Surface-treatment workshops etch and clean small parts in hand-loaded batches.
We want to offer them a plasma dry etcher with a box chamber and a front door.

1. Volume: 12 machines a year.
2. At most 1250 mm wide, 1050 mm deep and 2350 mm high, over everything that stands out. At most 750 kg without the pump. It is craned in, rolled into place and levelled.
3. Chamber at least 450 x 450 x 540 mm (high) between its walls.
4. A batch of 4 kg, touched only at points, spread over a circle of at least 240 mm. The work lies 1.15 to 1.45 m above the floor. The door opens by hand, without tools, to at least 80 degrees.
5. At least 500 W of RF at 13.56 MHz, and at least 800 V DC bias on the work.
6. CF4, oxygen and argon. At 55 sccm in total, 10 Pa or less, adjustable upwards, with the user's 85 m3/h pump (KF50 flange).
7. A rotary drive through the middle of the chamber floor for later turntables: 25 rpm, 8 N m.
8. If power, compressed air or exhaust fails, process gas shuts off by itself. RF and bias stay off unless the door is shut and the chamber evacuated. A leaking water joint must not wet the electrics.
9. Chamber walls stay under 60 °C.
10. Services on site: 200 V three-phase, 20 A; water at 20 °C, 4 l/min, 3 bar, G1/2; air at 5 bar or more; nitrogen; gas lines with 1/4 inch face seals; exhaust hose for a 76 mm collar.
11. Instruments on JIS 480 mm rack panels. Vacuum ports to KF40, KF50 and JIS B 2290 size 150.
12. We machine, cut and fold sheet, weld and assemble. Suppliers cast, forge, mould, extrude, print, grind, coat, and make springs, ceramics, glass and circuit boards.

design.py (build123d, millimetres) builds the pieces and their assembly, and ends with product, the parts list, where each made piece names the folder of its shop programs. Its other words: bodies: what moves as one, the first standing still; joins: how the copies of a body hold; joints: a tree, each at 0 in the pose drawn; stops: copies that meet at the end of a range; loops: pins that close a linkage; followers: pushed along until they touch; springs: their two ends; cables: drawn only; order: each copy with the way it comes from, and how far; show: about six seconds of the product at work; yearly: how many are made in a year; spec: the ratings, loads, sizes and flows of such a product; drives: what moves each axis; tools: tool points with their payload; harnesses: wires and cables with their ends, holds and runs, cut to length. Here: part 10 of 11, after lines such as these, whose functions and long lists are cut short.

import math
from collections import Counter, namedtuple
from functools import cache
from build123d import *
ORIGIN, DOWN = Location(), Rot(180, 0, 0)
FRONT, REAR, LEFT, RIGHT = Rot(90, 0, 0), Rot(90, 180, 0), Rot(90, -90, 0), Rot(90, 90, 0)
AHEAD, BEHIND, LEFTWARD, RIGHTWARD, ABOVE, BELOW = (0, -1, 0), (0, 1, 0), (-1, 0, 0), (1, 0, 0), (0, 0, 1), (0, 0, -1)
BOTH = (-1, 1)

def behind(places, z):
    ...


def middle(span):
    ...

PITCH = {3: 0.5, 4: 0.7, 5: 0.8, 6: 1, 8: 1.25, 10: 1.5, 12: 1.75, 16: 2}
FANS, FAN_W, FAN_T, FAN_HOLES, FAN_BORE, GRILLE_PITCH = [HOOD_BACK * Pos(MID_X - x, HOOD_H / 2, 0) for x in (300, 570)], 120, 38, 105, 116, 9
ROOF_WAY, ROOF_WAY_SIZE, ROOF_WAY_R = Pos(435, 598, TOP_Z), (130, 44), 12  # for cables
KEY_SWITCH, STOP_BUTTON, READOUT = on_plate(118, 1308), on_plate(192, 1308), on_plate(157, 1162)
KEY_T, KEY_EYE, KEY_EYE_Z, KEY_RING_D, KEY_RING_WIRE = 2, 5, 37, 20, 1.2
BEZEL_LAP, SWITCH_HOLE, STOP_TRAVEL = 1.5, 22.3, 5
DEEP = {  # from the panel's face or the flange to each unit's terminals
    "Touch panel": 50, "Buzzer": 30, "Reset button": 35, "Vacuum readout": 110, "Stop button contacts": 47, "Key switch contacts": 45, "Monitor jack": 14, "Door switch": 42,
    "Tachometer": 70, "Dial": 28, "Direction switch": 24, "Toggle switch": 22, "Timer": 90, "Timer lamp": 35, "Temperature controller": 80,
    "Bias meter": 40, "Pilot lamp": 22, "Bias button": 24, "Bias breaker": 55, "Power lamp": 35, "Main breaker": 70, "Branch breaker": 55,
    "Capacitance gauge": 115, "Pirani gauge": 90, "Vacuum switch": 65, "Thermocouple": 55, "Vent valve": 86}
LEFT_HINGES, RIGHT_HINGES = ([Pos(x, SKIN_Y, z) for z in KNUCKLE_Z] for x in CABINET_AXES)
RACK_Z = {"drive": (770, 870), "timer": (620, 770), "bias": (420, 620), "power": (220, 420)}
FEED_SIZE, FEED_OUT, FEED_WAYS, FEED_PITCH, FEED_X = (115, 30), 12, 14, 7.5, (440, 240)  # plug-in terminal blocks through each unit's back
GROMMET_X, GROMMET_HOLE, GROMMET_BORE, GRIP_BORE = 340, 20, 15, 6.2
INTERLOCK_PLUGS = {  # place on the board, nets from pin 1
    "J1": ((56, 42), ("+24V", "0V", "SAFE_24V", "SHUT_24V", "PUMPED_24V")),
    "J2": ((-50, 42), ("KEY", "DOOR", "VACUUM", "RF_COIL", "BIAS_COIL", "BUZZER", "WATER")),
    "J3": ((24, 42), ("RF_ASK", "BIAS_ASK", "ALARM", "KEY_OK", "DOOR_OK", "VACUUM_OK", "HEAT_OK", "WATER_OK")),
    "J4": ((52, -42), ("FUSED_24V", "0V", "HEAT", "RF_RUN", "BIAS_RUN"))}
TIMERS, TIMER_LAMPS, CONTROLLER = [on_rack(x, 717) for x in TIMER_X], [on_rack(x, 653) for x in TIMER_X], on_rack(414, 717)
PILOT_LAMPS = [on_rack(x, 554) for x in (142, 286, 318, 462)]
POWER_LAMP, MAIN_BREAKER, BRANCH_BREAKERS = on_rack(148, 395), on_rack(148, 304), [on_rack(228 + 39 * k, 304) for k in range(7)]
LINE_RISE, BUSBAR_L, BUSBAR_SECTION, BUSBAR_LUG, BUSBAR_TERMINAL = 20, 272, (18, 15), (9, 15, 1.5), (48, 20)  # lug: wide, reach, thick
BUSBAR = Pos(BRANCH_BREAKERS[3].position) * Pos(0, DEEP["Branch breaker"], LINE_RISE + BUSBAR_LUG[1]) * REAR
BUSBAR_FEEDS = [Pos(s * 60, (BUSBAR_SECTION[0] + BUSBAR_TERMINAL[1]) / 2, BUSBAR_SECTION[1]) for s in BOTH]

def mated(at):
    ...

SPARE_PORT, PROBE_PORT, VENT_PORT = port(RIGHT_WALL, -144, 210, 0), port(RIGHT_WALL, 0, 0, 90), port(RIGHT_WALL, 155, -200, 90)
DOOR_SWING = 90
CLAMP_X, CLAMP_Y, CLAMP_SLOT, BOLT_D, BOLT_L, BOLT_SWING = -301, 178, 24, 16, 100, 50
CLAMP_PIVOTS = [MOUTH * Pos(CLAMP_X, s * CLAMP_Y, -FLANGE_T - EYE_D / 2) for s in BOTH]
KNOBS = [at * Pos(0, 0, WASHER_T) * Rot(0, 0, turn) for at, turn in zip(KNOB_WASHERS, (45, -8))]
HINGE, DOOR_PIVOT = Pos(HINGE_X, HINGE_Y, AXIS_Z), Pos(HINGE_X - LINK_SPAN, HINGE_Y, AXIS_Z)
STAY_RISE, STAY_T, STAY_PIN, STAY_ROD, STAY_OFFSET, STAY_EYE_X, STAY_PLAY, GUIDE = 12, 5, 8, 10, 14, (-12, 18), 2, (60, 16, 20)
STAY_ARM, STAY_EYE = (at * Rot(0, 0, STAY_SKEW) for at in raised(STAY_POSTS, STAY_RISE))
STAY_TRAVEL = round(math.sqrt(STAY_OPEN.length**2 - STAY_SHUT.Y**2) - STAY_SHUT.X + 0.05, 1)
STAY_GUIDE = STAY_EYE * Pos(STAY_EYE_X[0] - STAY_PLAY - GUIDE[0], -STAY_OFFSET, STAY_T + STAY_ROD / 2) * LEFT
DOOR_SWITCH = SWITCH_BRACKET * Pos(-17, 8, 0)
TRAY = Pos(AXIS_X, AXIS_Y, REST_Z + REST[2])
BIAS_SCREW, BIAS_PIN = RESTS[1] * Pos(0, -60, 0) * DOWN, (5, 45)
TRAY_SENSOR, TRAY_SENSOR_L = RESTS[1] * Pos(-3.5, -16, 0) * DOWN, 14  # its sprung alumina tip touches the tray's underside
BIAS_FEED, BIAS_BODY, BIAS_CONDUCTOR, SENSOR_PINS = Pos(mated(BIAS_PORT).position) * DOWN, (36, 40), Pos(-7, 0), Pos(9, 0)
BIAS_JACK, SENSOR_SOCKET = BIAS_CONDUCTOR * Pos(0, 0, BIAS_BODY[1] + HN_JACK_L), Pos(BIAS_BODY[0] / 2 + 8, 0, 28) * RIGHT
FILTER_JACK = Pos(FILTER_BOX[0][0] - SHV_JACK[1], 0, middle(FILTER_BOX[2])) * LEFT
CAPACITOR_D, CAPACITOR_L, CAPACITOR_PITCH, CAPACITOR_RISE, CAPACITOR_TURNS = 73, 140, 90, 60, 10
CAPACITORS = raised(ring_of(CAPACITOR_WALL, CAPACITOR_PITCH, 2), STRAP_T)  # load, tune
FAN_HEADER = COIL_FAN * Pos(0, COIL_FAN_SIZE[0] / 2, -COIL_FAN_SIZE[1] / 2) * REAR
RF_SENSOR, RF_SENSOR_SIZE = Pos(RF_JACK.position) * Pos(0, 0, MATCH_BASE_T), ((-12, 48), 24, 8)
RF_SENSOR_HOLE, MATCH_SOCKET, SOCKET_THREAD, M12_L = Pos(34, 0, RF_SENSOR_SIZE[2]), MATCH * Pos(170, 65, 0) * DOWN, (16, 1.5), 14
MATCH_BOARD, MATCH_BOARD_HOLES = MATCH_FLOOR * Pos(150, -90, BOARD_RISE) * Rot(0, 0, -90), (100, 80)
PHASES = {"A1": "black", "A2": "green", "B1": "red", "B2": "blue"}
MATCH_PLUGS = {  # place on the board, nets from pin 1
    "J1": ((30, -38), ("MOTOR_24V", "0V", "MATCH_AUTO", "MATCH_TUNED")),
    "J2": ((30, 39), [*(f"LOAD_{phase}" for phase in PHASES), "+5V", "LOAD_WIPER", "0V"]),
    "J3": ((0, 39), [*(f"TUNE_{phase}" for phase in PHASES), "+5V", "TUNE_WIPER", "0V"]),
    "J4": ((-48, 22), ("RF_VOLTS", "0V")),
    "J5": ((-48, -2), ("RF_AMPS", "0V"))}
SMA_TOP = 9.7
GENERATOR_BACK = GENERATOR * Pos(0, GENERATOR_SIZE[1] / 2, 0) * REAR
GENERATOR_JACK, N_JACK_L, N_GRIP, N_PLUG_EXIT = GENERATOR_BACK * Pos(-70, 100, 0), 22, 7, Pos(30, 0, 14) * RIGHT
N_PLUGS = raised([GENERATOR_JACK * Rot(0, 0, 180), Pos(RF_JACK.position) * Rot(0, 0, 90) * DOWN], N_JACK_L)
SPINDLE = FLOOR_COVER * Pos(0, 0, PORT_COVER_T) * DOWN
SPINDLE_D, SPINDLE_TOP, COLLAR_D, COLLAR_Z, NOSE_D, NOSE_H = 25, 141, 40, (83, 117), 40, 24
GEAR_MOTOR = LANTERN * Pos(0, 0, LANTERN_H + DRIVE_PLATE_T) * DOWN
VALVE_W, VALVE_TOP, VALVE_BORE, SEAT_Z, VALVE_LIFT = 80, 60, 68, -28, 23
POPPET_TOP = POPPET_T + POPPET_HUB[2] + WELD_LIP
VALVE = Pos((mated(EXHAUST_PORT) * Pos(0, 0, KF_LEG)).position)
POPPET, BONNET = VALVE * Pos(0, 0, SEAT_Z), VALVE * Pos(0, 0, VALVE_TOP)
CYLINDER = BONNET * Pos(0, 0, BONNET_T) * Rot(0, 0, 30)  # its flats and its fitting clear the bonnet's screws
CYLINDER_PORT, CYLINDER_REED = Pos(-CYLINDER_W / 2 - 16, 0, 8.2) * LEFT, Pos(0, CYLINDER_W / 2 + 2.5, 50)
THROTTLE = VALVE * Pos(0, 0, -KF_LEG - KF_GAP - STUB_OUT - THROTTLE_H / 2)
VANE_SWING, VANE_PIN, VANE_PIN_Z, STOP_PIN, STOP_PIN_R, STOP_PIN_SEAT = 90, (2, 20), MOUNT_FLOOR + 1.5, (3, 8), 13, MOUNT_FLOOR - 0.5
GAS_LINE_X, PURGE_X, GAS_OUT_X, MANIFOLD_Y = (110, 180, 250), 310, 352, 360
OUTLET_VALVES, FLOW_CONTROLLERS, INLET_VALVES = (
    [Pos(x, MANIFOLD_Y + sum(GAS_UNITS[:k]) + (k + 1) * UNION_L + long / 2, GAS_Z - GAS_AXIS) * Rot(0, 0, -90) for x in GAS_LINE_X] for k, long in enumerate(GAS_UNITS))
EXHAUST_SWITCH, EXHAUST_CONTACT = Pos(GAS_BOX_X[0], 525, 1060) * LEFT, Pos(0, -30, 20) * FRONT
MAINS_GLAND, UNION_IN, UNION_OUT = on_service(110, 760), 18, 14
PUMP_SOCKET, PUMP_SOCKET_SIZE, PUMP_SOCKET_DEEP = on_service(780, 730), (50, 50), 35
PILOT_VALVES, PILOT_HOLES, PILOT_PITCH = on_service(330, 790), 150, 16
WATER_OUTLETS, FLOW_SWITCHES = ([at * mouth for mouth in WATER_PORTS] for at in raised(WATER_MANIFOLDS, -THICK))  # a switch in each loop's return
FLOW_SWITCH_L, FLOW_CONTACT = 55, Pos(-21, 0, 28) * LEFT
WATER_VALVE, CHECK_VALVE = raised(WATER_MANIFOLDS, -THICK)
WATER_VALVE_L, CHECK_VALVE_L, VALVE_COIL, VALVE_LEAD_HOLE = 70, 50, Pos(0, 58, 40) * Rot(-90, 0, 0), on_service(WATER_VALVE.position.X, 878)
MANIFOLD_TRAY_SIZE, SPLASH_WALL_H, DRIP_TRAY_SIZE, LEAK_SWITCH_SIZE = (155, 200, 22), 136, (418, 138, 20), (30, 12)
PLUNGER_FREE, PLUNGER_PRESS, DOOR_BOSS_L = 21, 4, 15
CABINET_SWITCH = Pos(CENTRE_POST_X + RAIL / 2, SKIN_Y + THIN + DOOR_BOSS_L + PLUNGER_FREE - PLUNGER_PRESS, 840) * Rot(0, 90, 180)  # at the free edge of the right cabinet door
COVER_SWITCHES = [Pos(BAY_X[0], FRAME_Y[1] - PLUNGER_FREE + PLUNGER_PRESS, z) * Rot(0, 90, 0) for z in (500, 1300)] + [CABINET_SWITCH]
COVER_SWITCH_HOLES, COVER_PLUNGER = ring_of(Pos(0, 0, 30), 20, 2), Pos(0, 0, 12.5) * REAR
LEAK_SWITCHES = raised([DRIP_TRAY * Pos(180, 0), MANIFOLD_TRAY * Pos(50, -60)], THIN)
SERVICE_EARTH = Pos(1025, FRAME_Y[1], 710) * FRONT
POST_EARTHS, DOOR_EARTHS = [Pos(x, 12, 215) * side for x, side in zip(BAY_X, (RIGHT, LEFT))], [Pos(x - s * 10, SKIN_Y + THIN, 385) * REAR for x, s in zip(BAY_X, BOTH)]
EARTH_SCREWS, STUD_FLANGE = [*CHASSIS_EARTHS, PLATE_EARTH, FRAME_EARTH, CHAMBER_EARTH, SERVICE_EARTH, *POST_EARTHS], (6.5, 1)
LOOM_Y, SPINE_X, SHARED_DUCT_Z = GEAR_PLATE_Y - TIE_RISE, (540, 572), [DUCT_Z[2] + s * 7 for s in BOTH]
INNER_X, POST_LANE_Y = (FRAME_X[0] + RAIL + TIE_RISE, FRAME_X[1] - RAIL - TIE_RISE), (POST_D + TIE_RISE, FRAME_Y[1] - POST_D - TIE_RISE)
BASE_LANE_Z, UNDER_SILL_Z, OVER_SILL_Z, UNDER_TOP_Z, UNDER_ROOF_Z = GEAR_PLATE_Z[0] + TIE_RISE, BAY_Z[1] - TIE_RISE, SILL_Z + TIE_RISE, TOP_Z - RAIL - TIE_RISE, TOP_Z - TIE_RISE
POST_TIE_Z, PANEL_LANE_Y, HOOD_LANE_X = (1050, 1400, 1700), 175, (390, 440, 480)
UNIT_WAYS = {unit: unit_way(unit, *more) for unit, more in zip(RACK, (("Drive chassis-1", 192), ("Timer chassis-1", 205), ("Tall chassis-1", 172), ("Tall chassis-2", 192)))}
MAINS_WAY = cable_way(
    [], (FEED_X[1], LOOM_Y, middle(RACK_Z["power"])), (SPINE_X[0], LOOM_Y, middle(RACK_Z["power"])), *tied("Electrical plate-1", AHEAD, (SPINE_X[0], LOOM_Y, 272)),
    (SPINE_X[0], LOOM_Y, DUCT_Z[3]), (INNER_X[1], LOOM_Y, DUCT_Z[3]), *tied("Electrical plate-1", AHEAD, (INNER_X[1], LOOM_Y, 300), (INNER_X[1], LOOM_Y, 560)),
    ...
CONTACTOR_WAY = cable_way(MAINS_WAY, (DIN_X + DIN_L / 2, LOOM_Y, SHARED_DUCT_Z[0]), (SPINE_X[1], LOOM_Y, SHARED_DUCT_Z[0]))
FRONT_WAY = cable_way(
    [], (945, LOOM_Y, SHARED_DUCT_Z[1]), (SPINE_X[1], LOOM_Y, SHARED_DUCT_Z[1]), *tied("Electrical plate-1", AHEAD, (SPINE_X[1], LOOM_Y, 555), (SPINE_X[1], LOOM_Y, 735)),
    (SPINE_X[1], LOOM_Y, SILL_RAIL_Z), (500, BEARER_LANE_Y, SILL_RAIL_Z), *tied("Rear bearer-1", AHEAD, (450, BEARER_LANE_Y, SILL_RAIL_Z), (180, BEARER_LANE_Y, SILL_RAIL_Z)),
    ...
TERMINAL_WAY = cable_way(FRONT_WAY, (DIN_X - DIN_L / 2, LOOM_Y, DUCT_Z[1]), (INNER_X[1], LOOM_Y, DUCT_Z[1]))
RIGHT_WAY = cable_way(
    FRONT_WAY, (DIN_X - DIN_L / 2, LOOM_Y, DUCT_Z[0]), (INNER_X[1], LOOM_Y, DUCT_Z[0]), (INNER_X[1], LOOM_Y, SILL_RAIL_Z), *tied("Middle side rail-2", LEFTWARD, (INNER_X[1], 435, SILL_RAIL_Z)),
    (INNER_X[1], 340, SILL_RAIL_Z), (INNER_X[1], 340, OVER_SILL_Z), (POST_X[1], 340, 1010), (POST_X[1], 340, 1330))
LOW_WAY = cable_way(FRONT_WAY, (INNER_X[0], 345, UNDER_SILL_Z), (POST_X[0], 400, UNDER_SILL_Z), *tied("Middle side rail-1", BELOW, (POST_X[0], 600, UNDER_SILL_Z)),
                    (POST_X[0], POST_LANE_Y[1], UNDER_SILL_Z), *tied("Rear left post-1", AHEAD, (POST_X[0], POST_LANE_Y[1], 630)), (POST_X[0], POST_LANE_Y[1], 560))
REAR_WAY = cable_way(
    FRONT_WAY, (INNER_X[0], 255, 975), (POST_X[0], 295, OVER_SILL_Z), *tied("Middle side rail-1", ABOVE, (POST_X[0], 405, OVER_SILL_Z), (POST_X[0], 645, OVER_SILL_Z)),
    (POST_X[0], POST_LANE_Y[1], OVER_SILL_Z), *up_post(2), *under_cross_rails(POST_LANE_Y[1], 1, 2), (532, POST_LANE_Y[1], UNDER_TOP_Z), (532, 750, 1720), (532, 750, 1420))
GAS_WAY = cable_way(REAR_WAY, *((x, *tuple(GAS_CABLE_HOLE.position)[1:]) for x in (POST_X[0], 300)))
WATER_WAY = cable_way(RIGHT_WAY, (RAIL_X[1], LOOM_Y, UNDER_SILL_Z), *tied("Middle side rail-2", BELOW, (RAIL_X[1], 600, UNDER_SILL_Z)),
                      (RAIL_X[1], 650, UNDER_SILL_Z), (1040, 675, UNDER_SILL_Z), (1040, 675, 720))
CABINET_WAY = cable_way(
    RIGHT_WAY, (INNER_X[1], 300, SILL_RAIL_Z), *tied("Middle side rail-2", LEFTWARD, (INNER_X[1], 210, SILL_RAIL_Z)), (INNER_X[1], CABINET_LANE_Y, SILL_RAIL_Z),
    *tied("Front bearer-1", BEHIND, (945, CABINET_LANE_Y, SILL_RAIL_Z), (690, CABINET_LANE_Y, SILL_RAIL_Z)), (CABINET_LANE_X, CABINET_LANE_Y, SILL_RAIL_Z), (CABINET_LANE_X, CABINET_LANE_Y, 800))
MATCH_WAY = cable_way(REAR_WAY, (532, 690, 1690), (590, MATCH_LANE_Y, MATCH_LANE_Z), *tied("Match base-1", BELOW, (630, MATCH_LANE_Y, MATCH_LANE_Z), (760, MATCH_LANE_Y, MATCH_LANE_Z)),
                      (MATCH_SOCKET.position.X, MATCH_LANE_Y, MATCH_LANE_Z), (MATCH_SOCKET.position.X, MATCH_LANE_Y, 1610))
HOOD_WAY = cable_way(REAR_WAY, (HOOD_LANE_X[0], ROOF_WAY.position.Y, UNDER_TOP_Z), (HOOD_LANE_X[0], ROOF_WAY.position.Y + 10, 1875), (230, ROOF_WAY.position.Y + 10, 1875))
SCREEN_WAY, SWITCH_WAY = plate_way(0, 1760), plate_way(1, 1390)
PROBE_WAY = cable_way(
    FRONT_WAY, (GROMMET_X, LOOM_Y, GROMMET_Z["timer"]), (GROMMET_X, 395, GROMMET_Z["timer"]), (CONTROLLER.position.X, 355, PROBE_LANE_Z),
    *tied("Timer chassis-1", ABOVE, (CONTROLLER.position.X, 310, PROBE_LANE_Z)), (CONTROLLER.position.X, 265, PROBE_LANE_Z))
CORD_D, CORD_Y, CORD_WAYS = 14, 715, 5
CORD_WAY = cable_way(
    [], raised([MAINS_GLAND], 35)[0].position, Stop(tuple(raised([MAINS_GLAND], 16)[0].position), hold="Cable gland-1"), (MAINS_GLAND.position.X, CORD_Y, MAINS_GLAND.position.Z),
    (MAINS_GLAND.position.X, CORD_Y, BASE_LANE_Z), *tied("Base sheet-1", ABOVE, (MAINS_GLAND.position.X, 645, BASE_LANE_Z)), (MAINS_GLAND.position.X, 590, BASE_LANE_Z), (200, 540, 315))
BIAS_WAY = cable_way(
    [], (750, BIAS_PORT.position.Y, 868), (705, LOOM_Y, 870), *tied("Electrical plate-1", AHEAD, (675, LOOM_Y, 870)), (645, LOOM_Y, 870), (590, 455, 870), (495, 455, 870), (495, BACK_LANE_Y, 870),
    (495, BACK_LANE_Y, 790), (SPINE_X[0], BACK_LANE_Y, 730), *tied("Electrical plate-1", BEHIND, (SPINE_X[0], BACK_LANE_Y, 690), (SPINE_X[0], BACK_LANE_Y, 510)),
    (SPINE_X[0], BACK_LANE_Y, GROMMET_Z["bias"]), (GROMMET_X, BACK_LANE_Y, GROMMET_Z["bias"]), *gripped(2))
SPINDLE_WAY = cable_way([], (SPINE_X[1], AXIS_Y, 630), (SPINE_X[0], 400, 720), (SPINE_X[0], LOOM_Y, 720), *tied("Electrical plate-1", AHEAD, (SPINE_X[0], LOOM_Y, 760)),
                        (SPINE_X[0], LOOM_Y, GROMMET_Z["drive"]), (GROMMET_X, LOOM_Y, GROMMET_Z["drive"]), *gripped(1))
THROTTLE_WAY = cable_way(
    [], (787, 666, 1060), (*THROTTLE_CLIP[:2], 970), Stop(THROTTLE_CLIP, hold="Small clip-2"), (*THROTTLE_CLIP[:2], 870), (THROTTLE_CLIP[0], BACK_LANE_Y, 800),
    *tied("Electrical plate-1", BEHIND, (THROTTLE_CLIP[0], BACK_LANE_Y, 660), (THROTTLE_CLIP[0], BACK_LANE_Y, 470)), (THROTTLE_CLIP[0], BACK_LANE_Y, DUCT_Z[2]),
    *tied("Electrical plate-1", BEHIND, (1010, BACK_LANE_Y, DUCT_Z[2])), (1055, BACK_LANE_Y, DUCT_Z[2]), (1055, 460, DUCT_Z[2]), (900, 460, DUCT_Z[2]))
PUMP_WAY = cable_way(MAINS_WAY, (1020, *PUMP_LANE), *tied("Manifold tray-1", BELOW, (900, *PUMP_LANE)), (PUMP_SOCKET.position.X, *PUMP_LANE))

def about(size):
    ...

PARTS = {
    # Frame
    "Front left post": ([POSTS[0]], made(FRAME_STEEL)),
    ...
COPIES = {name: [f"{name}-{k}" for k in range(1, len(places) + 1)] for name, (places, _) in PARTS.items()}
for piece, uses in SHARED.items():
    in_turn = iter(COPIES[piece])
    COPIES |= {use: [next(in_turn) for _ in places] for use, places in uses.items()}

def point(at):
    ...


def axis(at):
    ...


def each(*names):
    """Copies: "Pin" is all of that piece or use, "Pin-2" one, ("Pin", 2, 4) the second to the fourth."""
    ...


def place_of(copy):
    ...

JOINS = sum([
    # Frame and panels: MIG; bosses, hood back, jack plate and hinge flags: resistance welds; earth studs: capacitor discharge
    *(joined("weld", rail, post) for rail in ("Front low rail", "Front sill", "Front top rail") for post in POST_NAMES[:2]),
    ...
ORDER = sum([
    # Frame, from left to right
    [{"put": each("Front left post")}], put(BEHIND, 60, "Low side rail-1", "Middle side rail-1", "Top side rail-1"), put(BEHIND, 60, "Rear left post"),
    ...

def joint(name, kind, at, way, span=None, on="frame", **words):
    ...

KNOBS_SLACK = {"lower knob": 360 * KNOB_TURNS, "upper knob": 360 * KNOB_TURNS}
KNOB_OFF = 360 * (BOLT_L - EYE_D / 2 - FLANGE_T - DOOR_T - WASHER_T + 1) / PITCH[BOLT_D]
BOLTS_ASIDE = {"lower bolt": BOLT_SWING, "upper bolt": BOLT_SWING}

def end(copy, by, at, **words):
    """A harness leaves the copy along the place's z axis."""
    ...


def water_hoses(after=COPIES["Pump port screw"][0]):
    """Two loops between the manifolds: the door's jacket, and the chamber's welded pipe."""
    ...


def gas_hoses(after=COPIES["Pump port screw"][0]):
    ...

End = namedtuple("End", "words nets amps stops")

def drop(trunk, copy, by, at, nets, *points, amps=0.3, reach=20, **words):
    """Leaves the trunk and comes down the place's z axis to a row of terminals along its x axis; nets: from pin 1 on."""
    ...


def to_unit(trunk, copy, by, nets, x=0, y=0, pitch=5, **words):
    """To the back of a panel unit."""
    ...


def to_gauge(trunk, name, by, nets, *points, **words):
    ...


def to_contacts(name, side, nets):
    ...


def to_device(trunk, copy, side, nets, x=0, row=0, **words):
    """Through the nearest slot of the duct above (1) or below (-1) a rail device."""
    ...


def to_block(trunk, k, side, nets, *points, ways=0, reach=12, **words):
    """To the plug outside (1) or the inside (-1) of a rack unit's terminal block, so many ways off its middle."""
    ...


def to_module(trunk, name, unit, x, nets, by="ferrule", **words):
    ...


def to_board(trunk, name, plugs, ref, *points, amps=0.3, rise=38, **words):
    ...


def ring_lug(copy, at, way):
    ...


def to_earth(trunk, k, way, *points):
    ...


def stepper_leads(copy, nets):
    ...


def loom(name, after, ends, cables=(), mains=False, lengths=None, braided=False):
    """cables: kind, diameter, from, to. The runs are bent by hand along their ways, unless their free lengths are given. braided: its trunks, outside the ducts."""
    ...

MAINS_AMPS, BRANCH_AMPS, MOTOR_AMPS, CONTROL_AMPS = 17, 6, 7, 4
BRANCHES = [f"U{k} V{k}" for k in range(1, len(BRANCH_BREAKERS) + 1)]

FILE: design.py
INTERLOCK_NETS, SEQUENCE_NETS = " ".join(INTERLOCK_PLUGS["J1"][1] + INTERLOCK_PLUGS["J2"][1]), " ".join([*INTERLOCK_PLUGS["J3"][1], "RF_DONE", "BIAS_DONE"])
DRIVE_NETS, MONITOR_NETS, MATCH_NETS = "MOTOR_24V 0V +24V SPIN", "BIAS_VOLTS BIAS_AMPS BIAS_COM", " ".join(MATCH_PLUGS["J1"][1])
PILOT_NETS = ["GAS_1_OUT GAS_2_OUT GAS_3_OUT", "GAS_1_IN GAS_2_IN GAS_3_IN"]
EXTENSION_NETS = [*(f"GAS_24V {nets}" for nets in PILOT_NETS), "SHUT_24V MAIN_VALVE PURGE SPIN"]  # the outputs' common, then the outputs
THROTTLE_NETS = " ".join(f"THROTTLE_{phase}" for phase in PHASES)
GUARD_NETS = ["STOP_A GUARD_1A STOP_B GUARD_1B", "GUARD_1A GUARD_2A GUARD_1B GUARD_2B", "GUARD_2A S12 GUARD_2B S22"]
COIL_NETS = ["RF_COIL 0V +24V RF_OFF", "BIAS_COIL 0V RF_OFF POWER_OFF", "PUMP_COIL 0V POWER_OFF DROPPED"]  # each contactor's coil and mirror contact


def power_unit_loom(way=UNIT_WAYS["power"]):
    return loom("Power unit", "Tie mount-8", mains=True, ends={
        "outlets": to_block([], 6, -1, " ".join(BRANCHES), amps=BRANCH_AMPS),
        "pump": to_block(way, 7, -1, "R S T PE", amps=MAINS_AMPS),
        "earth": to_earth(way, 2, RIGHTWARD),
        "supply": to_block(way, 7, -1, "L1 L2 L3 PE", ways=CORD_WAYS, amps=MAINS_AMPS),
        "line": to_unit(way, "Main breaker-1", "ferrule", "L1 L2 L3", y=28, pitch=22, amps=MAINS_AMPS),
        "load": to_unit(way, "Main breaker-1", "ferrule", "ON_1 ON_2 ON_3", y=-28, pitch=22, amps=MAINS_AMPS),
        "filter in": to_module(way, "Mains filter", "power", 265, "ON_1 ON_2 ON_3 PE", pitch=10, amps=MAINS_AMPS),
        "filter out": to_module(way, "Mains filter", "power", 335, "CLEAN_1 CLEAN_2 CLEAN_3", pitch=10, amps=MAINS_AMPS),
        **{key: drop(way, "Busbar-1", "ferrule", BUSBAR * at, nets, pitch=BUSBAR_TERMINAL[0] / 3, amps=MAINS_AMPS)
           for key, at, nets in zip(("bus out", "bus in"), BUSBAR_FEEDS, ("R S T", "CLEAN_1 CLEAN_2 CLEAN_3"))},
        **{f"load{k}": to_unit(way, f"Branch breaker-{k}", "ferrule", nets, y=-20, pitch=18, amps=BRANCH_AMPS) for k, nets in enumerate(BRANCHES, 1)},
        "lamp": drop(way, "Power lamp-1", "spade 4.8", behind([POWER_LAMP], DEEP["Power lamp"])[0], BRANCHES[0], (190, 192, 395), pitch=10, reach=40)})


def bias_unit_looms(way=UNIT_WAYS["bias"]):
    lamps = [f"BIAS_LAMP_{k}" for k in range(1, len(PILOT_LAMPS) + 1)]
    return [loom("Bias unit mains", "Tie mount-6", mains=True, ends={
        "inlet": to_block([], 4, -1, "BIAS_L BIAS_N PE", amps=BRANCH_AMPS),
        "earth": to_earth(way, 1, RIGHTWARD),
        "line": to_unit(way, "Bias breaker-1", "ferrule", "BIAS_L BIAS_N", y=10, pitch=18, amps=BRANCH_AMPS),
        "load": to_unit(way, "Bias breaker-1", "ferrule", "SUPPLY_L SUPPLY_N", y=-10, pitch=18, amps=BRANCH_AMPS),
        "supply": to_module(way, "Bias supply", "bias", 180, "SUPPLY_L SUPPLY_N PE", pitch=10, amps=BRANCH_AMPS)}),
        loom("Bias unit controls", "Tie mount-6", {
            "supply": to_module([], "Bias supply", "bias", 410, f"{MONITOR_NETS} REFERENCE SET_1 SET_2 METER_1 METER_2 OUTPUT_ON {' '.join(lamps)}", pitch=5),
            "monitor": to_block(way, 5, -1, MONITOR_NETS),
            **{f"meter{k}": to_unit(way, f"Bias meter-{k}", "ferrule", f"METER_{k} BIAS_COM", pitch=30, amps=0.001) for k in (1, 2)},
            **{f"dial{k}": to_unit(way, f"Dial-{k + 1}", "solder", f"REFERENCE SET_{k} BIAS_COM", pitch=2.5, amps=0.001) for k in (1, 2)},
            **{f"lamp{k}": to_unit(way, f"Pilot lamp-{k}", "solder", f"{net} BIAS_COM", pitch=4, amps=0.02) for k, net in enumerate(lamps, 1)},
            "button": to_unit(way, "Bias button-1", "solder", "OUTPUT_ON BIAS_COM", pitch=4, amps=0.02)})]


def timer_unit_loom(way=UNIT_WAYS["timer"]):
    return loom("Timer unit", "Tie mount-4", {
        "interlocks": to_block([], 2, -1, INTERLOCK_NETS, amps=1.5),
        "sequence": to_block(way, 3, -1, SEQUENCE_NETS),
        **{ref: to_board(way, "Interlock board", INTERLOCK_PLUGS, ref, amps=1.5 if ref == "J1" else 0.3) for ref in INTERLOCK_PLUGS},
        "controller": to_unit(way, "Temperature controller-1", "ferrule", "FUSED_24V 0V HEAT", y=-12),
        **{f"timer{k}": to_unit(way, f"Timer-{k}", "ferrule", f"FUSED_24V 0V {what}_RUN {what}_DONE", y=10, pitch=8, reach=16) for k, what in ((2, "BIAS"), (1, "RF"))},
        **{f"lamp{k}": to_unit(way, f"Timer lamp-{k}", "spade 4.8", f"{what}_RUN 0V", pitch=10, reach=70, amps=0.02) for k, what in ((1, "RF"), (2, "BIAS"))}})


def drive_unit_loom(way=UNIT_WAYS["drive"]):
    return loom("Drive unit", "Tie mount-2", {
        "inlet": to_block([], 1, -1, DRIVE_NETS, amps=2.5),
        "controller": to_module(way, "Speed controller", "drive", 265, "MOTOR_24V 0V RUN FORWARD REVERSE DIAL_5V SPEED DIAL_0V PULSE", pitch=5, amps=2.5),
        "tachometer": to_unit(way, "Tachometer-1", "ferrule", "+24V 0V PULSE", reach=14, amps=0.1),
        "dial": to_unit(way, "Dial-1", "solder", "DIAL_5V SPEED DIAL_0V", pitch=2.5, amps=0.001),
        "direction": to_unit(way, "Direction switch-1", "solder", "FORWARD +24V REVERSE", amps=0.02),
        "toggle": to_unit(way, "Toggle switch-1", "solder", "SPIN RUN", pitch=4, amps=0.02)})


def mains_loom(low=MAINS_WAY, high=CONTACTOR_WAY):
    switched = [(BRANCHES[1], "RF_L RF_N"), (BRANCHES[2], "BIAS_L BIAS_N"), ("P1 P2 P3", "PUMP_U PUMP_V PUMP_W")]
    return loom("Mains", COPIES["Rack screw"][0], mains=True, braided=True, ends={
        "feed": to_block([], 7, 1, "R S T PE", amps=MAINS_AMPS),
        "branches": to_block(low, 6, 1, " ".join(BRANCHES), amps=BRANCH_AMPS),
        "earth": to_device(low, "Terminal-4", -1, "PE", pitch=7.5, amps=MAINS_AMPS),
        "plate": to_earth(low, 3, LEFTWARD), "frame": to_earth(low, 4, AHEAD, (1040, 680, 630)), "chamber": to_earth(low, 5, BEHIND, (960, POST_LANE_Y[1], 1110)),
        "service panel": to_earth(low, 6, ABOVE, (SERVICE_EARTH.position.X, POST_LANE_Y[1], 738)),
        "breaker in": to_device(low, "Pump breaker-1", -1, "R S T", amps=MAINS_AMPS), "breaker out": to_device(high, "Pump breaker-1", 1, switched[2][0], amps=BRANCH_AMPS),
        **{f"line{k}": to_device(high, f"Contactor-{k}", 1, nets, amps=BRANCH_AMPS) for k, (nets, _) in enumerate(switched, 1)},
        **{f"load{k}": to_device(low, f"Contactor-{k}", -1, nets, amps=BRANCH_AMPS) for k, (_, nets) in enumerate(switched, 1)},
        "control supply": to_device(low, "Control supply-1", -1, f"{BRANCHES[0]} PE", row=1, amps=0.8), "motor supply": to_device(low, "Motor supply-1", -1, f"{BRANCHES[3]} PE", row=1, amps=1.5),
        "bias": to_block(low, 4, 1, "BIAS_L BIAS_N PE", (490, LOOM_Y, 420), (FEED_X[0], LOOM_Y - 8, middle(RACK_Z["bias"])), amps=BRANCH_AMPS),
        "pump": drop(PUMP_WAY, "Pump socket-1", "ferrule", behind([PUMP_SOCKET], PUMP_SOCKET_DEEP)[0], "PUMP_U PUMP_V PUMP_W PE", pitch=10, reach=40, amps=BRANCH_AMPS),
        "generator": drop(low, "RF generator-1", "ferrule", GENERATOR_BACK * Pos(-75, 58, 0), "RF_L RF_N PE", (HOOD_LANE_X[1], ROOF_WAY.position.Y, 1910), pitch=10, reach=28, amps=BRANCH_AMPS)})

def control_loom(low=FRONT_WAY, mid=TERMINAL_WAY, high=RIGHT_WAY):
    signal, lines = ("6x0.25 screened cable", 6), range(1, len(GAS_LINE_X) + 1)
    return loom("Controls", "@timer unit", braided=True, ends={
        # Electrical plate
        "motor supply": to_device([], "Motor supply-1", 1, "DRIVE_24V 0V", 12.5, amps=MOTOR_AMPS), "control supply": to_device(low, "Control supply-1", 1, "+24V 0V", amps=CONTROL_AMPS),
        **{f"terminal{k}": to_device(mid, f"Terminal-{k}", 1, net, amps=MOTOR_AMPS) for k, net in enumerate(("0V", "+24V", "0V"), 1)},
        "fuses": to_device(mid, "Fuse block-1", 1, "MOTOR_24V", amps=MOTOR_AMPS),
        **{f"coil{k}": to_device(low, f"Contactor-{k}", 1, nets, row=1, amps=0.22) for k, nets in enumerate(COIL_NETS, 1)},
        "safety in": to_device(mid, "Safety relay-1", 1, "+24V S11 S12 S21 S22 RESET", amps=1), "safety out": to_device(low, "Safety relay-1", -1, "DRIVE_24V MOTOR_24V SAFE_24V 0V", amps=MOTOR_AMPS),
        "throttle": to_device(mid, "Throttle driver-1", 1, "MOTOR_24V 0V STEP DIRECTION", amps=1.5),
        "inputs": to_device(high, "PLC-1", 1, "+24V 0V KEY_OK DOOR_OK VACUUM_OK HEAT_OK RF_DONE BIAS_DONE VALVE_OPEN MATCH_TUNED WATER_OK POWER_OFF GAS_24V", -8, amps=1.2),
        "outputs": to_device(mid, "PLC-1", -1, "SAFE_24V RF_ASK BIAS_ASK ALARM PUMP_COIL VENT MATCH_AUTO STEP DIRECTION RESET_LAMP", 12),
        **{f"valves{k}": to_device(mid, f"PLC extension-{k}", -1, EXTENSION_NETS[k - 1], -5) for k in lines},
        **{f"flow{k}": to_device(high, f"PLC extension-{k}", 1, "+24V 0V", -5, pitch=2.5) for k in lines},
        **{key: to_device(high, f"PLC extension-{k}", 1, nets, 10, pitch=2.5) for k, key, nets in zip(lines, ("pressure", "power", "bias in"), ("", "", MONITOR_NETS))},
        "serial": to_device(high, "PLC-1", 1, "", 42.5, pitch=4),
        # Rack units
        "drive": to_block(low, 1, 1, DRIVE_NETS, (FEED_X[0], LOOM_Y, middle(RACK_Z["drive"])), amps=2.5, after=COPIES["Rack screw"][0]),
        "interlocks": to_block(low, 2, 1, INTERLOCK_NETS, (FEED_X[0], LOOM_Y, middle(RACK_Z["timer"])), amps=1.5),
        "sequence": to_block(low, 3, 1, SEQUENCE_NETS, (500, LOOM_Y, 675), (FEED_X[1], LOOM_Y, 675), amps=0.02),
        "bias": to_block(low, 5, 1, MONITOR_NETS, (FEED_X[1], LOOM_Y, 535), amps=0.01),
        **{key: drop(PROBE_WAY, "Temperature controller-1", "ferrule", CONTROLLER * Pos(s * 10, 12, -DEEP["Temperature controller"]) * DOWN, "", pitch=6, reach=70)
           for key, s in zip(("tray input", "wall input"), BOTH)},
        # Control plates
        "touch": to_unit(SCREEN_WAY, "Touch panel-1", "ferrule", "+24V 0V", 40, -50), "touch data": to_unit(SCREEN_WAY, "Touch panel-1", "D-sub 9", "TX+ TX- RX+ RX- DATA_0V", reach=70, amps=0.02),
        "buzzer": to_unit(SCREEN_WAY, "Buzzer-1", "solder", "+24V BUZZER", reach=40, amps=0.02), "reset": to_unit(SCREEN_WAY, "Reset button-1", "solder", "DROPPED RESET RESET_LAMP 0V", pitch=4, amps=0.02),
        "stop in": to_contacts("Stop button contacts", 1, "S11 S21"), "stop out": to_contacts("Stop button contacts", -1, "STOP_A STOP_B"),
        "key in": to_contacts("Key switch contacts", 1, "+24V"), "key out": to_contacts("Key switch contacts", -1, "KEY"),
        "readout": to_unit(SWITCH_WAY, "Vacuum readout-1", "ferrule", "+24V 0V", 25, 12),
        **{key: to_unit(SWITCH_WAY, "Vacuum readout-1", "ferrule", nets, x, y, reach=35, amps=0.01)
           for key, nets, x, y in (("recorder", "FINE+ FINE- COARSE+ COARSE-", -25, 12), ("fine", "", -25, -10), ("coarse", "", 10, -10))},
        **{f"jack{k}": to_unit(low, f"Monitor jack-{k}", "solder", f"{net} BIAS_COM", pitch=4, reach=30, amps=0.01) for k, net in ((1, "BIAS_VOLTS"), (2, "BIAS_AMPS"))},
        # Chamber
        "door": drop(low, "Door switch-1", "lead", behind([DOOR_SWITCH], DEEP["Door switch"])[0], "+24V DOOR", (360, POST_LANE_Y[0], 1720), amps=0.02, pitch=3),
        "vacuum": to_gauge(low, "Vacuum switch", "M12 4", "+24V VACUUM 0V", reach=129, amps=0.05),
        "manometer": to_gauge(low, "Capacitance gauge", "D-sub 9", "MANOMETER_24V MANOMETER_0V MANOMETER+ MANOMETER-", reach=79, amps=0.05),
        "pirani": to_gauge(REAR_WAY, "Pirani gauge", "D-sub 9", "PIRANI_24V PIRANI_0V PIRANI+ PIRANI-", reach=96, amps=0.05),
        "thermocouple": to_gauge(high, "Thermocouple", "screw", "TYPE_K+ TYPE_K-", reach=54, pitch=8, amps=0.001),
        "tray sensor": drop(high, "Bias feedthrough-1", "screw", BIAS_FEED * SENSOR_SOCKET, "TRAY_K+ TRAY_K-", (INNER_X[1], LOOM_Y, 885), reach=60, pitch=8, amps=0.001),
        "vent": drop(high, "Vent valve-1", "lead", mated(VENT_PORT) * Pos(18, 0, 55) * RIGHT, "VENT 0V", pitch=3, amps=0.17),
        "reed": drop(REAR_WAY, "Valve cylinder-1", "lead", CYLINDER * CYLINDER_REED, "+24V VALVE_OPEN", pitch=2, reach=80, amps=0.02),
        "match": drop(MATCH_WAY, "Match socket-1", "M12 4", MATCH_SOCKET * Pos(0, 0, M12_L), MATCH_NETS, reach=66, amps=1.5),
        "coil fan": drop(low, "Coil fan-1", "JST VH 2", FAN_HEADER, "MOTOR_24V 0V", *((630, FAN_HEADER.position.Y, z) for z in (UNDER_ROOF_Z, FAN_HEADER.position.Z + 45)), reach=45, amps=0.13),
        # Gas panel, services, covers and hood
        **{f"gas{k}": drop(GAS_WAY, f"Flow controller case-{k}", "D-sub 9", at * Pos(0, 0, 128), f"+24V 0V MFC{k}_SET MFC{k}_FLOW MFC{k}_COM", reach=76, amps=0.2, fitted_in_place=True)
           for k, at in zip(lines, FLOW_CONTROLLERS)},
        "pilots": drop(LOW_WAY, "Pilot valves-1", "ferrule", place_of("Pilot valves-1") * Pos(PILOT_HOLES / 2 + 8, 0, 14) * RIGHT, f"MAIN_VALVE {' '.join(PILOT_NETS)} PURGE 0V", (200, POST_LANE_Y[1], 810), pitch=5, reach=35),
        **{f"water{k}": drop(WATER_WAY, f"Flow switch-{k}", "screw", at * FLOW_CONTACT, nets, pitch=5, reach=39, amps=0.02)
           for k, at, nets in zip((1, 2), FLOW_SWITCHES, ("+24V DOOR_WATER", "WATER DOOR_WATER"))},
        **{f"leak{k}": drop(way, f"Leak switch-{k}", "lead", at * Pos(0, 0, LEAK_SWITCH_SIZE[1]), nets, pitch=2, reach=reach)
           for k, at, way, nets, reach in zip((1, 2), LEAK_SWITCHES, (high, WATER_WAY), ("+24V 0V DRY", "DRY 0V WATER_ON"), (22, 28))},
        "water valve": drop(WATER_WAY, "Water valve-1", "screw", WATER_VALVE * VALVE_COIL, "WATER_ON 0V", (1040, 675, UNDER_SILL_Z), (VALVE_LEAD_HOLE * Pos(0, 0, -50)).position, pitch=5, reach=30),
        "exhaust": drop(REAR_WAY, "Exhaust switch-1", "screw", EXHAUST_SWITCH * EXHAUST_CONTACT, "PUMPED_24V GAS_24V", pitch=5),
        **{f"cover{k}": drop(way, f"Cover switch-{k}", "screw", at * Pos(0, -46, 15) * FRONT, nets, pitch=5, reach=45, amps=0.05)
           for k, at, way, nets in zip((1, 2, 3), COVER_SWITCHES, (LOW_WAY, REAR_WAY, CABINET_WAY), GUARD_NETS)},
        "generator": drop(HOOD_WAY, "RF generator-1", "ferrule", GENERATOR_BACK * Pos(55, 23, 0), "RF_SET RF_FORWARD RF_REFLECTED RF_COM RF_ON", pitch=4, reach=38, amps=0.01),
        **{f"fan{k}": drop(HOOD_WAY, f"Fan-{k}", "lead", at * Pos(0, -FAN_W / 2, -FAN_T / 2) * FRONT, "+24V 0V", *points, pitch=2, amps=0.28)
           for k, at, points in zip((1, 2), FANS, ((), ((405, 618, 1880), (540, 618, 1880))))},
    }, cables=[
        *((*signal, f"flow{k}", f"gas{k}") for k in lines), (*signal, "serial", "touch data"), (*signal, "power", "generator"),
        *(("4x0.25 screened cable", 5.3, *pair) for pair in (("pressure", "recorder"), ("fine", "manometer"), ("coarse", "pirani"))),
        *(("2x0.25 screened type K thermocouple cable", 4, *pair) for pair in (("tray input", "tray sensor"), ("wall input", "thermocouple")))])


def match_looms(after=COPIES["Board screw"][4]):
    def board(ref, *points, **words):
        return to_board([], "Match board", MATCH_PLUGS, ref, *points, rise=55, **words)

    return [
        *(loom(f"{what} motor", after, {"motor": stepper_leads(f"Match motor-{k}", " ".join(MATCH_PLUGS[ref][1])), "board": board(ref, *points, amps=1.7)})
          for k, what, ref, *points in ((1, "Load", "J2", (785, 440, 1852), (819, 245, 1852)), (2, "Tune", "J3", (775, 358, 1835), (819, 275, 1835)))),
        loom("Match supply", after, {"socket": drop([], "Match socket-1", "lead", behind([MATCH_SOCKET], M12_L)[0], MATCH_NETS, pitch=2.5, amps=1.5),
                                     "board": board("J1", (812, 400, 1815), (745, 310, 1815), (742, 245, 1815), amps=1.5)}),
        *(loom(f"{what} sample", after, {"sensor": drop([], "RF sensor-1", "lead", RF_SENSOR * Pos(RF_SENSOR_SIZE[0][1], y, 4) * RIGHT, ""),
                                         "board": drop([], "Match board-1", "SMA", MATCH_BOARD * Pos(*MATCH_PLUGS[ref][0], SMA_TOP), "",
                                                       (x, RF_SENSOR.position.Y + y, 1732), (x, 360, 1732), (x, 360, 1798), reach=45)},
               [("RG-178 coax", 1.8, "sensor", "board")])
          for what, ref, x, y in (("Voltage", "J4", 786, 4), ("Current", "J5", 778, -4)))]


def door_earth(k, hand):
    """It hangs along the hinge, so that the door's swing twists it."""
    post, door = POST_EARTHS[k - 1], DOOR_EARTHS[k - 1] * Pos(0, 0, STUD_FLANGE[1])
    return {"name": f"Earth of the {hand} door", "after": f"@{hand} door", "runs": [["post", 210, "door"]], "wires": [["PE", "post.1", "door.1", "2.5 mm2 green-yellow silicone", 0]],
            "ends": {"post": ring_lug(f"Earth screw-{k + 6}", post, ABOVE), "door": ring_lug(f"Earth stud-{k}", door, BELOW)}}


HARNESSES = [
    *water_hoses(), *gas_hoses(), door_earth(1, "left"), door_earth(2, "right"),
    {"name": "Bias lead", "after": COPIES["Bias screw"][0],
     "ends": {"feedthrough": end("Bias feedthrough-1", "weld", BIAS_FEED * BIAS_CONDUCTOR * Pos(0, 0, -BIAS_PIN[1]) * DOWN), "tray": end(COPIES["Bias screw"][0], "ring M4", BIAS_SCREW * REAR, row=BELOW)},
     "runs": [{"dressed": True, "via": ["feedthrough", 0, [848, 462, 1020], [822, 458, 1035], [780, 452, 1036], [700, 437, 1014], [645, 420, 1020], [598, 400, 1048],
                                        [563, 386, 1100], [540, 375, 1170], [524, 364, 1240], [505, 335, 1282], "tray"]}],
     "wires": [["BIAS", "feedthrough.1", "tray.1", "AWG12 white PTFE", 1]]},
    {"name": "Tray sensor lead", "after": COPIES["Bias screw"][0],
     "ends": {"feedthrough": end("Bias feedthrough-1", "weld", BIAS_FEED * SENSOR_PINS * Pos(0, 0, -BIAS_PIN[1]) * DOWN, row=BEHIND, pitch=2),
              "sensor": end("Tray sensor-1", "lead", TRAY_SENSOR * Pos(0, 0, TRAY_SENSOR_L), row=RIGHTWARD, pitch=1.5)},
     "runs": [{"dressed": True, "via": ["feedthrough", 0, [866, 472, 1008], [835, 474, 1018], [780, 464, 1018], [700, 448, 1004], [642, 431, 1010], [592, 411, 1040],
                                        [555, 396, 1094], [530, 384, 1165], [508, 362, 1232], [494, 310, 1262], [518, 228, 1260], "sensor"]}],
     "wires": [["TRAY_K+", "feedthrough.1", "sensor.1", "AWG24 brown PTFE", 0.001], ["TRAY_K-", "feedthrough.2", "sensor.2", "AWG24 brown PTFE", 0.001]]},
    power_unit_loom(), *bias_unit_looms(), timer_unit_loom(), drive_unit_loom(), mains_loom(), control_loom(), *match_looms(),
    loom("Supply cord", "@power unit", {
        "works": End({"by": "open", "at": point(MAINS_GLAND * Pos(0, 0, 90)), "out": AHEAD}, [], MAINS_AMPS, []),
        "inlet": to_block(CORD_WAY, 7, 1, "L1 L2 L3 PE", ways=CORD_WAYS, reach=60, amps=MAINS_AMPS)}, [("4x4 mains cable", CORD_D, "works", "inlet")], True, (74, 670, 265)),
    loom("RF cable", "N plug-1", {
        "generator": drop([], "RF generator-1", "N", N_PLUGS[0] * N_PLUG_EXIT, "", drawn="N plug-1", reach=HOOD_LANE_X[2] - (N_PLUGS[0] * N_PLUG_EXIT).position.X),
        "match": drop([], "RF jack-1", "N", N_PLUGS[1] * N_PLUG_EXIT, "", (HOOD_LANE_X[2], 606, 1684), drawn="N plug-2", reach=90)}, [("RG-142 coax", 5, "generator", "match")]),
    loom("Bias cable", "@bias unit", {
        "filter": End(end("Bias filter-1", "BNC", BIAS_FEED * BIAS_JACK * FILTER_JACK), [], 1, []),
        "supply": to_module(BIAS_WAY, "Bias supply", "bias", GROMMET_X, "", "lead")}, [("RG-59 high-voltage coax", 6.2, "supply", "filter")], lengths=(95, 485, 181, 290, 83)),
    loom("Spindle motor", COPIES["Rack screw"][0], {
        "motor": drop([], "Gear motor-1", "lead", GEAR_MOTOR * Pos(-22, 0, -163) * LEFT, ""),
        "controller": to_module(SPINDLE_WAY, "Speed controller", "drive", GROMMET_X, "M+ M- ENCODER_5V ENCODER_0V ENCODER_A ENCODER_B", pitch=5, amps=2.5,
                                after="Tie mount-2")},  # before the unit's lid goes on
        [("6x0.5 screened cable", 7.2, "motor", "controller")], lengths=(355, 262, 105)),
    loom("Throttle motor", COPIES["Rack screw"][0], {
        "motor": stepper_leads("Stepper-1", THROTTLE_NETS), "driver": to_device(THROTTLE_WAY, "Throttle driver-1", -1, THROTTLE_NETS, amps=1.7)}),
]

product = {
    "name": "Box-chamber plasma dry etcher",
    "yearly": 12,
    "pieces": {name: words if "bought" in words else {"folder": name.lower().replace(" ", "_"), **words} for name, (_, words) in PARTS.items()},
    "bodies": {
        "frame": each("Front left post"),
        "door": each("Door", "Water jacket", "Water socket", ("Hose elbow", 1, 2), "Port ring-1", "Port seal-1", ("Port bolt", 1, 8), "Viewport cover", "Window seal", "Window", "UV shield",
                     "Window screen", "Window retainer", "Retainer screw", "Door handle", "Handle screw", "Hinge block", "Hinge link", "Hinge bush", "Door pin", "Block set screw", "Tilt screw",
                     "Striker", ("Angle screw", 3, 4), "Stay foot-2", ("Stay foot screw", 3, 4), "Stay post-2", "Stay clip-2"),
        "stay": each("Stay arm", "Stay guide", "Stay bush"),
        "stay rod": each("Stay rod", "Stay eye", "Stay buffer", "Stay washer", "Stay nut"),
        "lower bolt": ["Swing bolt-1"], "lower knob": ["Cross knob-1", "Knob washer-1"],
        "upper bolt": ["Swing bolt-2"], "upper knob": ["Cross knob-2", "Knob washer-2"],
        "left door": each("Left cabinet door", "Left hinge flag", "Flush pull-1", "Earth stud-1", "Earth nut-5"),
        "right door": each("Right cabinet door", "Right hinge flag", "Door boss", "Flush pull-2", "Earth stud-2", "Earth nut-6"),
        "spindle": each("Spindle", "Bearing inner ring", "Spindle circlip", "Drive collar", "Collar screw", "Spindle coupling", "Gear motor shaft"),
        "main valve": each("Poppet", "Seat seal", "Seat washer", "Seat lock washer", "Seat screw", "Valve piston"),
        "throttle": each("Vane shaft", "Vane", "Vane lock washer", "Vane screw", "Vane pin", "Throttle coupling", "Stepper shaft-1"),
        "load": ["Capacitor shaft-1", "Insulating coupling-1", "Match shaft-1"],
        "tune": ["Capacitor shaft-2", "Insulating coupling-2", "Match shaft-2"],
        "door switch": each("Door plunger"),
        "cabinet switch": ["Cover plunger-3"],
        "stop button": each("Stop button head"),
        "key": each("Key"),
        "spare key": each("Key ring", "Spare key"),
    },
    "joins": JOINS,
    "joints": [
        joint("lower bolt", "hinge", CLAMP_PIVOTS[0], BELOW, (0, BOLT_SWING), after=KNOBS_SLACK, holds_by="hand"),
        joint("upper bolt", "hinge", CLAMP_PIVOTS[1], BELOW, (0, BOLT_SWING), after=KNOBS_SLACK, holds_by="hand"),
        joint("lower knob", "screw", KNOBS[0], AHEAD, (0, KNOB_OFF), on="lower bolt", pitch=PITCH[BOLT_D], comes_out=True),
        joint("upper knob", "screw", KNOBS[1], AHEAD, (0, KNOB_OFF), on="upper bolt", pitch=PITCH[BOLT_D], comes_out=True),
        joint("door", "hinge", HINGE, ABOVE, (0, DOOR_SWING), after={**KNOBS_SLACK, **BOLTS_ASIDE}, holds_by="hand"),
        joint("stay", "hinge", STAY_ARM, ABOVE),
        joint("stay rod", "slide", STAY_GUIDE, axis(STAY_ARM * RIGHT), (-STAY_PLAY, STAY_TRAVEL), on="stay"),
        joint("left door", "hinge", LEFT_HINGES[0], BELOW, (0, 180), holds_by="hand", lifts_off=True),
        joint("right door", "hinge", RIGHT_HINGES[0], ABOVE, (0, 180), holds_by="hand", lifts_off=True),
        joint("spindle", "hinge", SPINDLE, ABOVE),
        joint("main valve", "slide", VALVE, ABOVE, (0, VALVE_LIFT)),
        joint("throttle", "hinge", THROTTLE, RIGHTWARD, (0, VANE_SWING)),
        joint("load", "hinge", CAPACITORS[0], RIGHTWARD, about(360 * CAPACITOR_TURNS)),
        joint("tune", "hinge", CAPACITORS[1], RIGHTWARD, about(360 * CAPACITOR_TURNS)),
        joint("door switch", "slide", DOOR_SWITCH, AHEAD, (-1, PLUNGER_PRESS)),
        joint("cabinet switch", "slide", CABINET_SWITCH * COVER_PLUNGER, AHEAD, (-1, PLUNGER_PRESS)),
        joint("stop button", "slide", STOP_BUTTON, BEHIND, (0, STOP_TRAVEL), holds_by=each("Stop button head", "Stop button barrel")),
        joint("key", "hinge", KEY_SWITCH, BEHIND, (0, 90), holds_by=each("Key", "Key switch barrel")),
        joint("spare key", "hinge", KEY_SWITCH * Pos(0, 0, KEY_EYE_Z), BEHIND, on="key", slack=True),
    ],
    "loops": [{"between": ["stay rod", "door"], "at": point(STAY_EYE), "axis": ABOVE}],
    "stops": [{"joint": "door", "at": 0, "between": each("Door", "Chamber flange")}, {"joint": "door", "at": DOOR_SWING, "between": each("Stay buffer", "Stay guide")},
              *({"joint": "throttle", "at": at, "between": ["Vane pin-1", pin]} for at, pin in zip((0, VANE_SWING), each("Stop pin")))],
    "followers": [{"joint": "door switch", "between": each("Door plunger", "Striker"), "toward": 1},
                  {"joint": "cabinet switch", "between": each("Cover plunger-3", "Door boss"), "toward": 1}],
    # The bellows is welded to the poppet's lip and to the bonnet
    "springs": [{"copy": copy, "from": ["main valve", point(POPPET * Pos(0, 0, POPPET_TOP))], "to": ["frame", point(top)]} for copy, top in (("Valve bellows-1", BONNET), ("Valve spring-1", CYLINDER))],
    "drives": [
        {"joint": "spindle", "by": each("Gear motor", "Gear motor shaft"), "rated": 10, "peak": 20, "speed": 180, "brake": False},
        # 0.5 MPa on the piston's ring gives 880 N, less a tenth for its seals: against 260 N of spring and 240 N of air on the shut poppet
        {"joint": "main valve", "by": each("Valve cylinder", "Valve piston"), "rated": 790, "peak": 880, "speed": 40, "brake": False},
        *({"joint": name, "by": motor, "rated": 0.2, "peak": 0.42, "speed": speed, "brake": False}
          for name, motor, speed in (("throttle", each("Stepper", "Stepper shaft"), 90), ("load", ["Match motor-1", "Match shaft-1"], 720), ("tune", ["Match motor-2", "Match shaft-2"], 720))),
    ],
    "tools": [{"on": "Tray-1", "at": point(TRAY), "payload_kg": 5}, {"on": "Spindle-1", "at": point(SPINDLE * Pos(0, 0, SPINDLE_TOP)), "payload_kg": 15}],
    # Supplies
    #   200 V three-phase 20 A: gland in the service panel, 4 x 4 mm2 to the power unit; 6 mm2 through main breaker and mains filter to a comb busbar on seven 10 A branch breakers (5 to 7 spare)
    #   24 V 5 A for controls: control supply on branch 1; 24 V 10 A for motors: motor supply on branch 4, through the safety relay and a T4A fuse for each drive
    #   Earth: terminal 4, 4 mm2 to screws on the power unit, plate, frame, chamber and service panel; 1.5 mm2 to each mains load; a strap to each cabinet door
    #   Air, filtered and regulated to 0.5 MPa, nitrogen at 0.28 MPa to vent and 0.1 MPa to purge, water 0.3 MPa 4 l/min, three process gases, exhaust 60 m3/h: service panel
    # Loads: drive or input, cable
    #   Pump 1.5 kW, which stands apart: pump breaker and contactor 3, 4 x 1.5 mm2 to its socket
    #   RF generator 1.2 kW: branch 2 and contactor 1, 3 x 1.5 mm2; set by PLC extension 2; RG-142 to the matching box
    #   Bias supply 1.2 kW: branch 3, contactor 2 and bias breaker, 3 x 1.5 mm2; high-voltage coax and SHV plug to the RF filter on the bias feedthrough
    #   Spindle motor 45 W with its encoder: speed controller, 6 x 0.5 mm2 screened
    #   Throttle stepper: throttle driver; load and tune steppers: match board; their own AWG22 leads
    #   Main valve's cylinder, six gas valves and the purge valve: pilot valves on the PLC extensions, 4 mm air hose; vent valve: PLC output, 0.5 mm2
    #   Flow controllers: PLC extensions; gauges: vacuum readout, and on to the PLC; screened 0.25 mm2; tray and wall thermocouples: temperature controller, type K lead
    #   Stop button, rear covers and right cabinet door: both channels of the safety relay, which cuts motors, valves and contactors, and resets only once all contactors have dropped
    #   Key and chamber door: interlock board, to spindle, main valve and purge; with vacuum and exhaust switches to the gas valves; with vacuum, water and temperature to RF and bias; 0.5 mm2
    #   Water valve 7 W: through the two leak switches; flow switches of the two water loops: in series to the interlock board; 0.5 mm2
    #   Two fans of 7 W, touch panel, buzzer, lamps, PLC extensions and flow controllers: 24 V terminals; coil fan: fuse block; 0.5 mm2
    "cables": [],
    "harnesses": HARNESSES,
    "order": ORDER,
    "show": [
        {"move": KNOBS_SLACK, "seconds": 0.6},
        {"move": BOLTS_ASIDE, "seconds": 0.4},
        {"move": {"door": DOOR_SWING, "left door": 110, "right door": 110}, "seconds": 1.2},
        {"move": {"spindle": 180}, "seconds": 1, "steady": True},
        {"move": {"door": 0, "left door": 0, "right door": 0}, "seconds": 1},
        {"move": dict.fromkeys(BOLTS_ASIDE, 0), "seconds": 0.4},
        {"move": dict.fromkeys(KNOBS_SLACK, 0), "seconds": 0.6},
        {"move": {"key": 90, "spare key": -90, "throttle": VANE_SWING}, "seconds": 0.6},
        {"move": {"main valve": VALVE_LIFT}, "seconds": 0.6},
        {"move": {"throttle": 30, "load": 540, "tune": -720, "spindle": 360}, "seconds": 1},
    ],
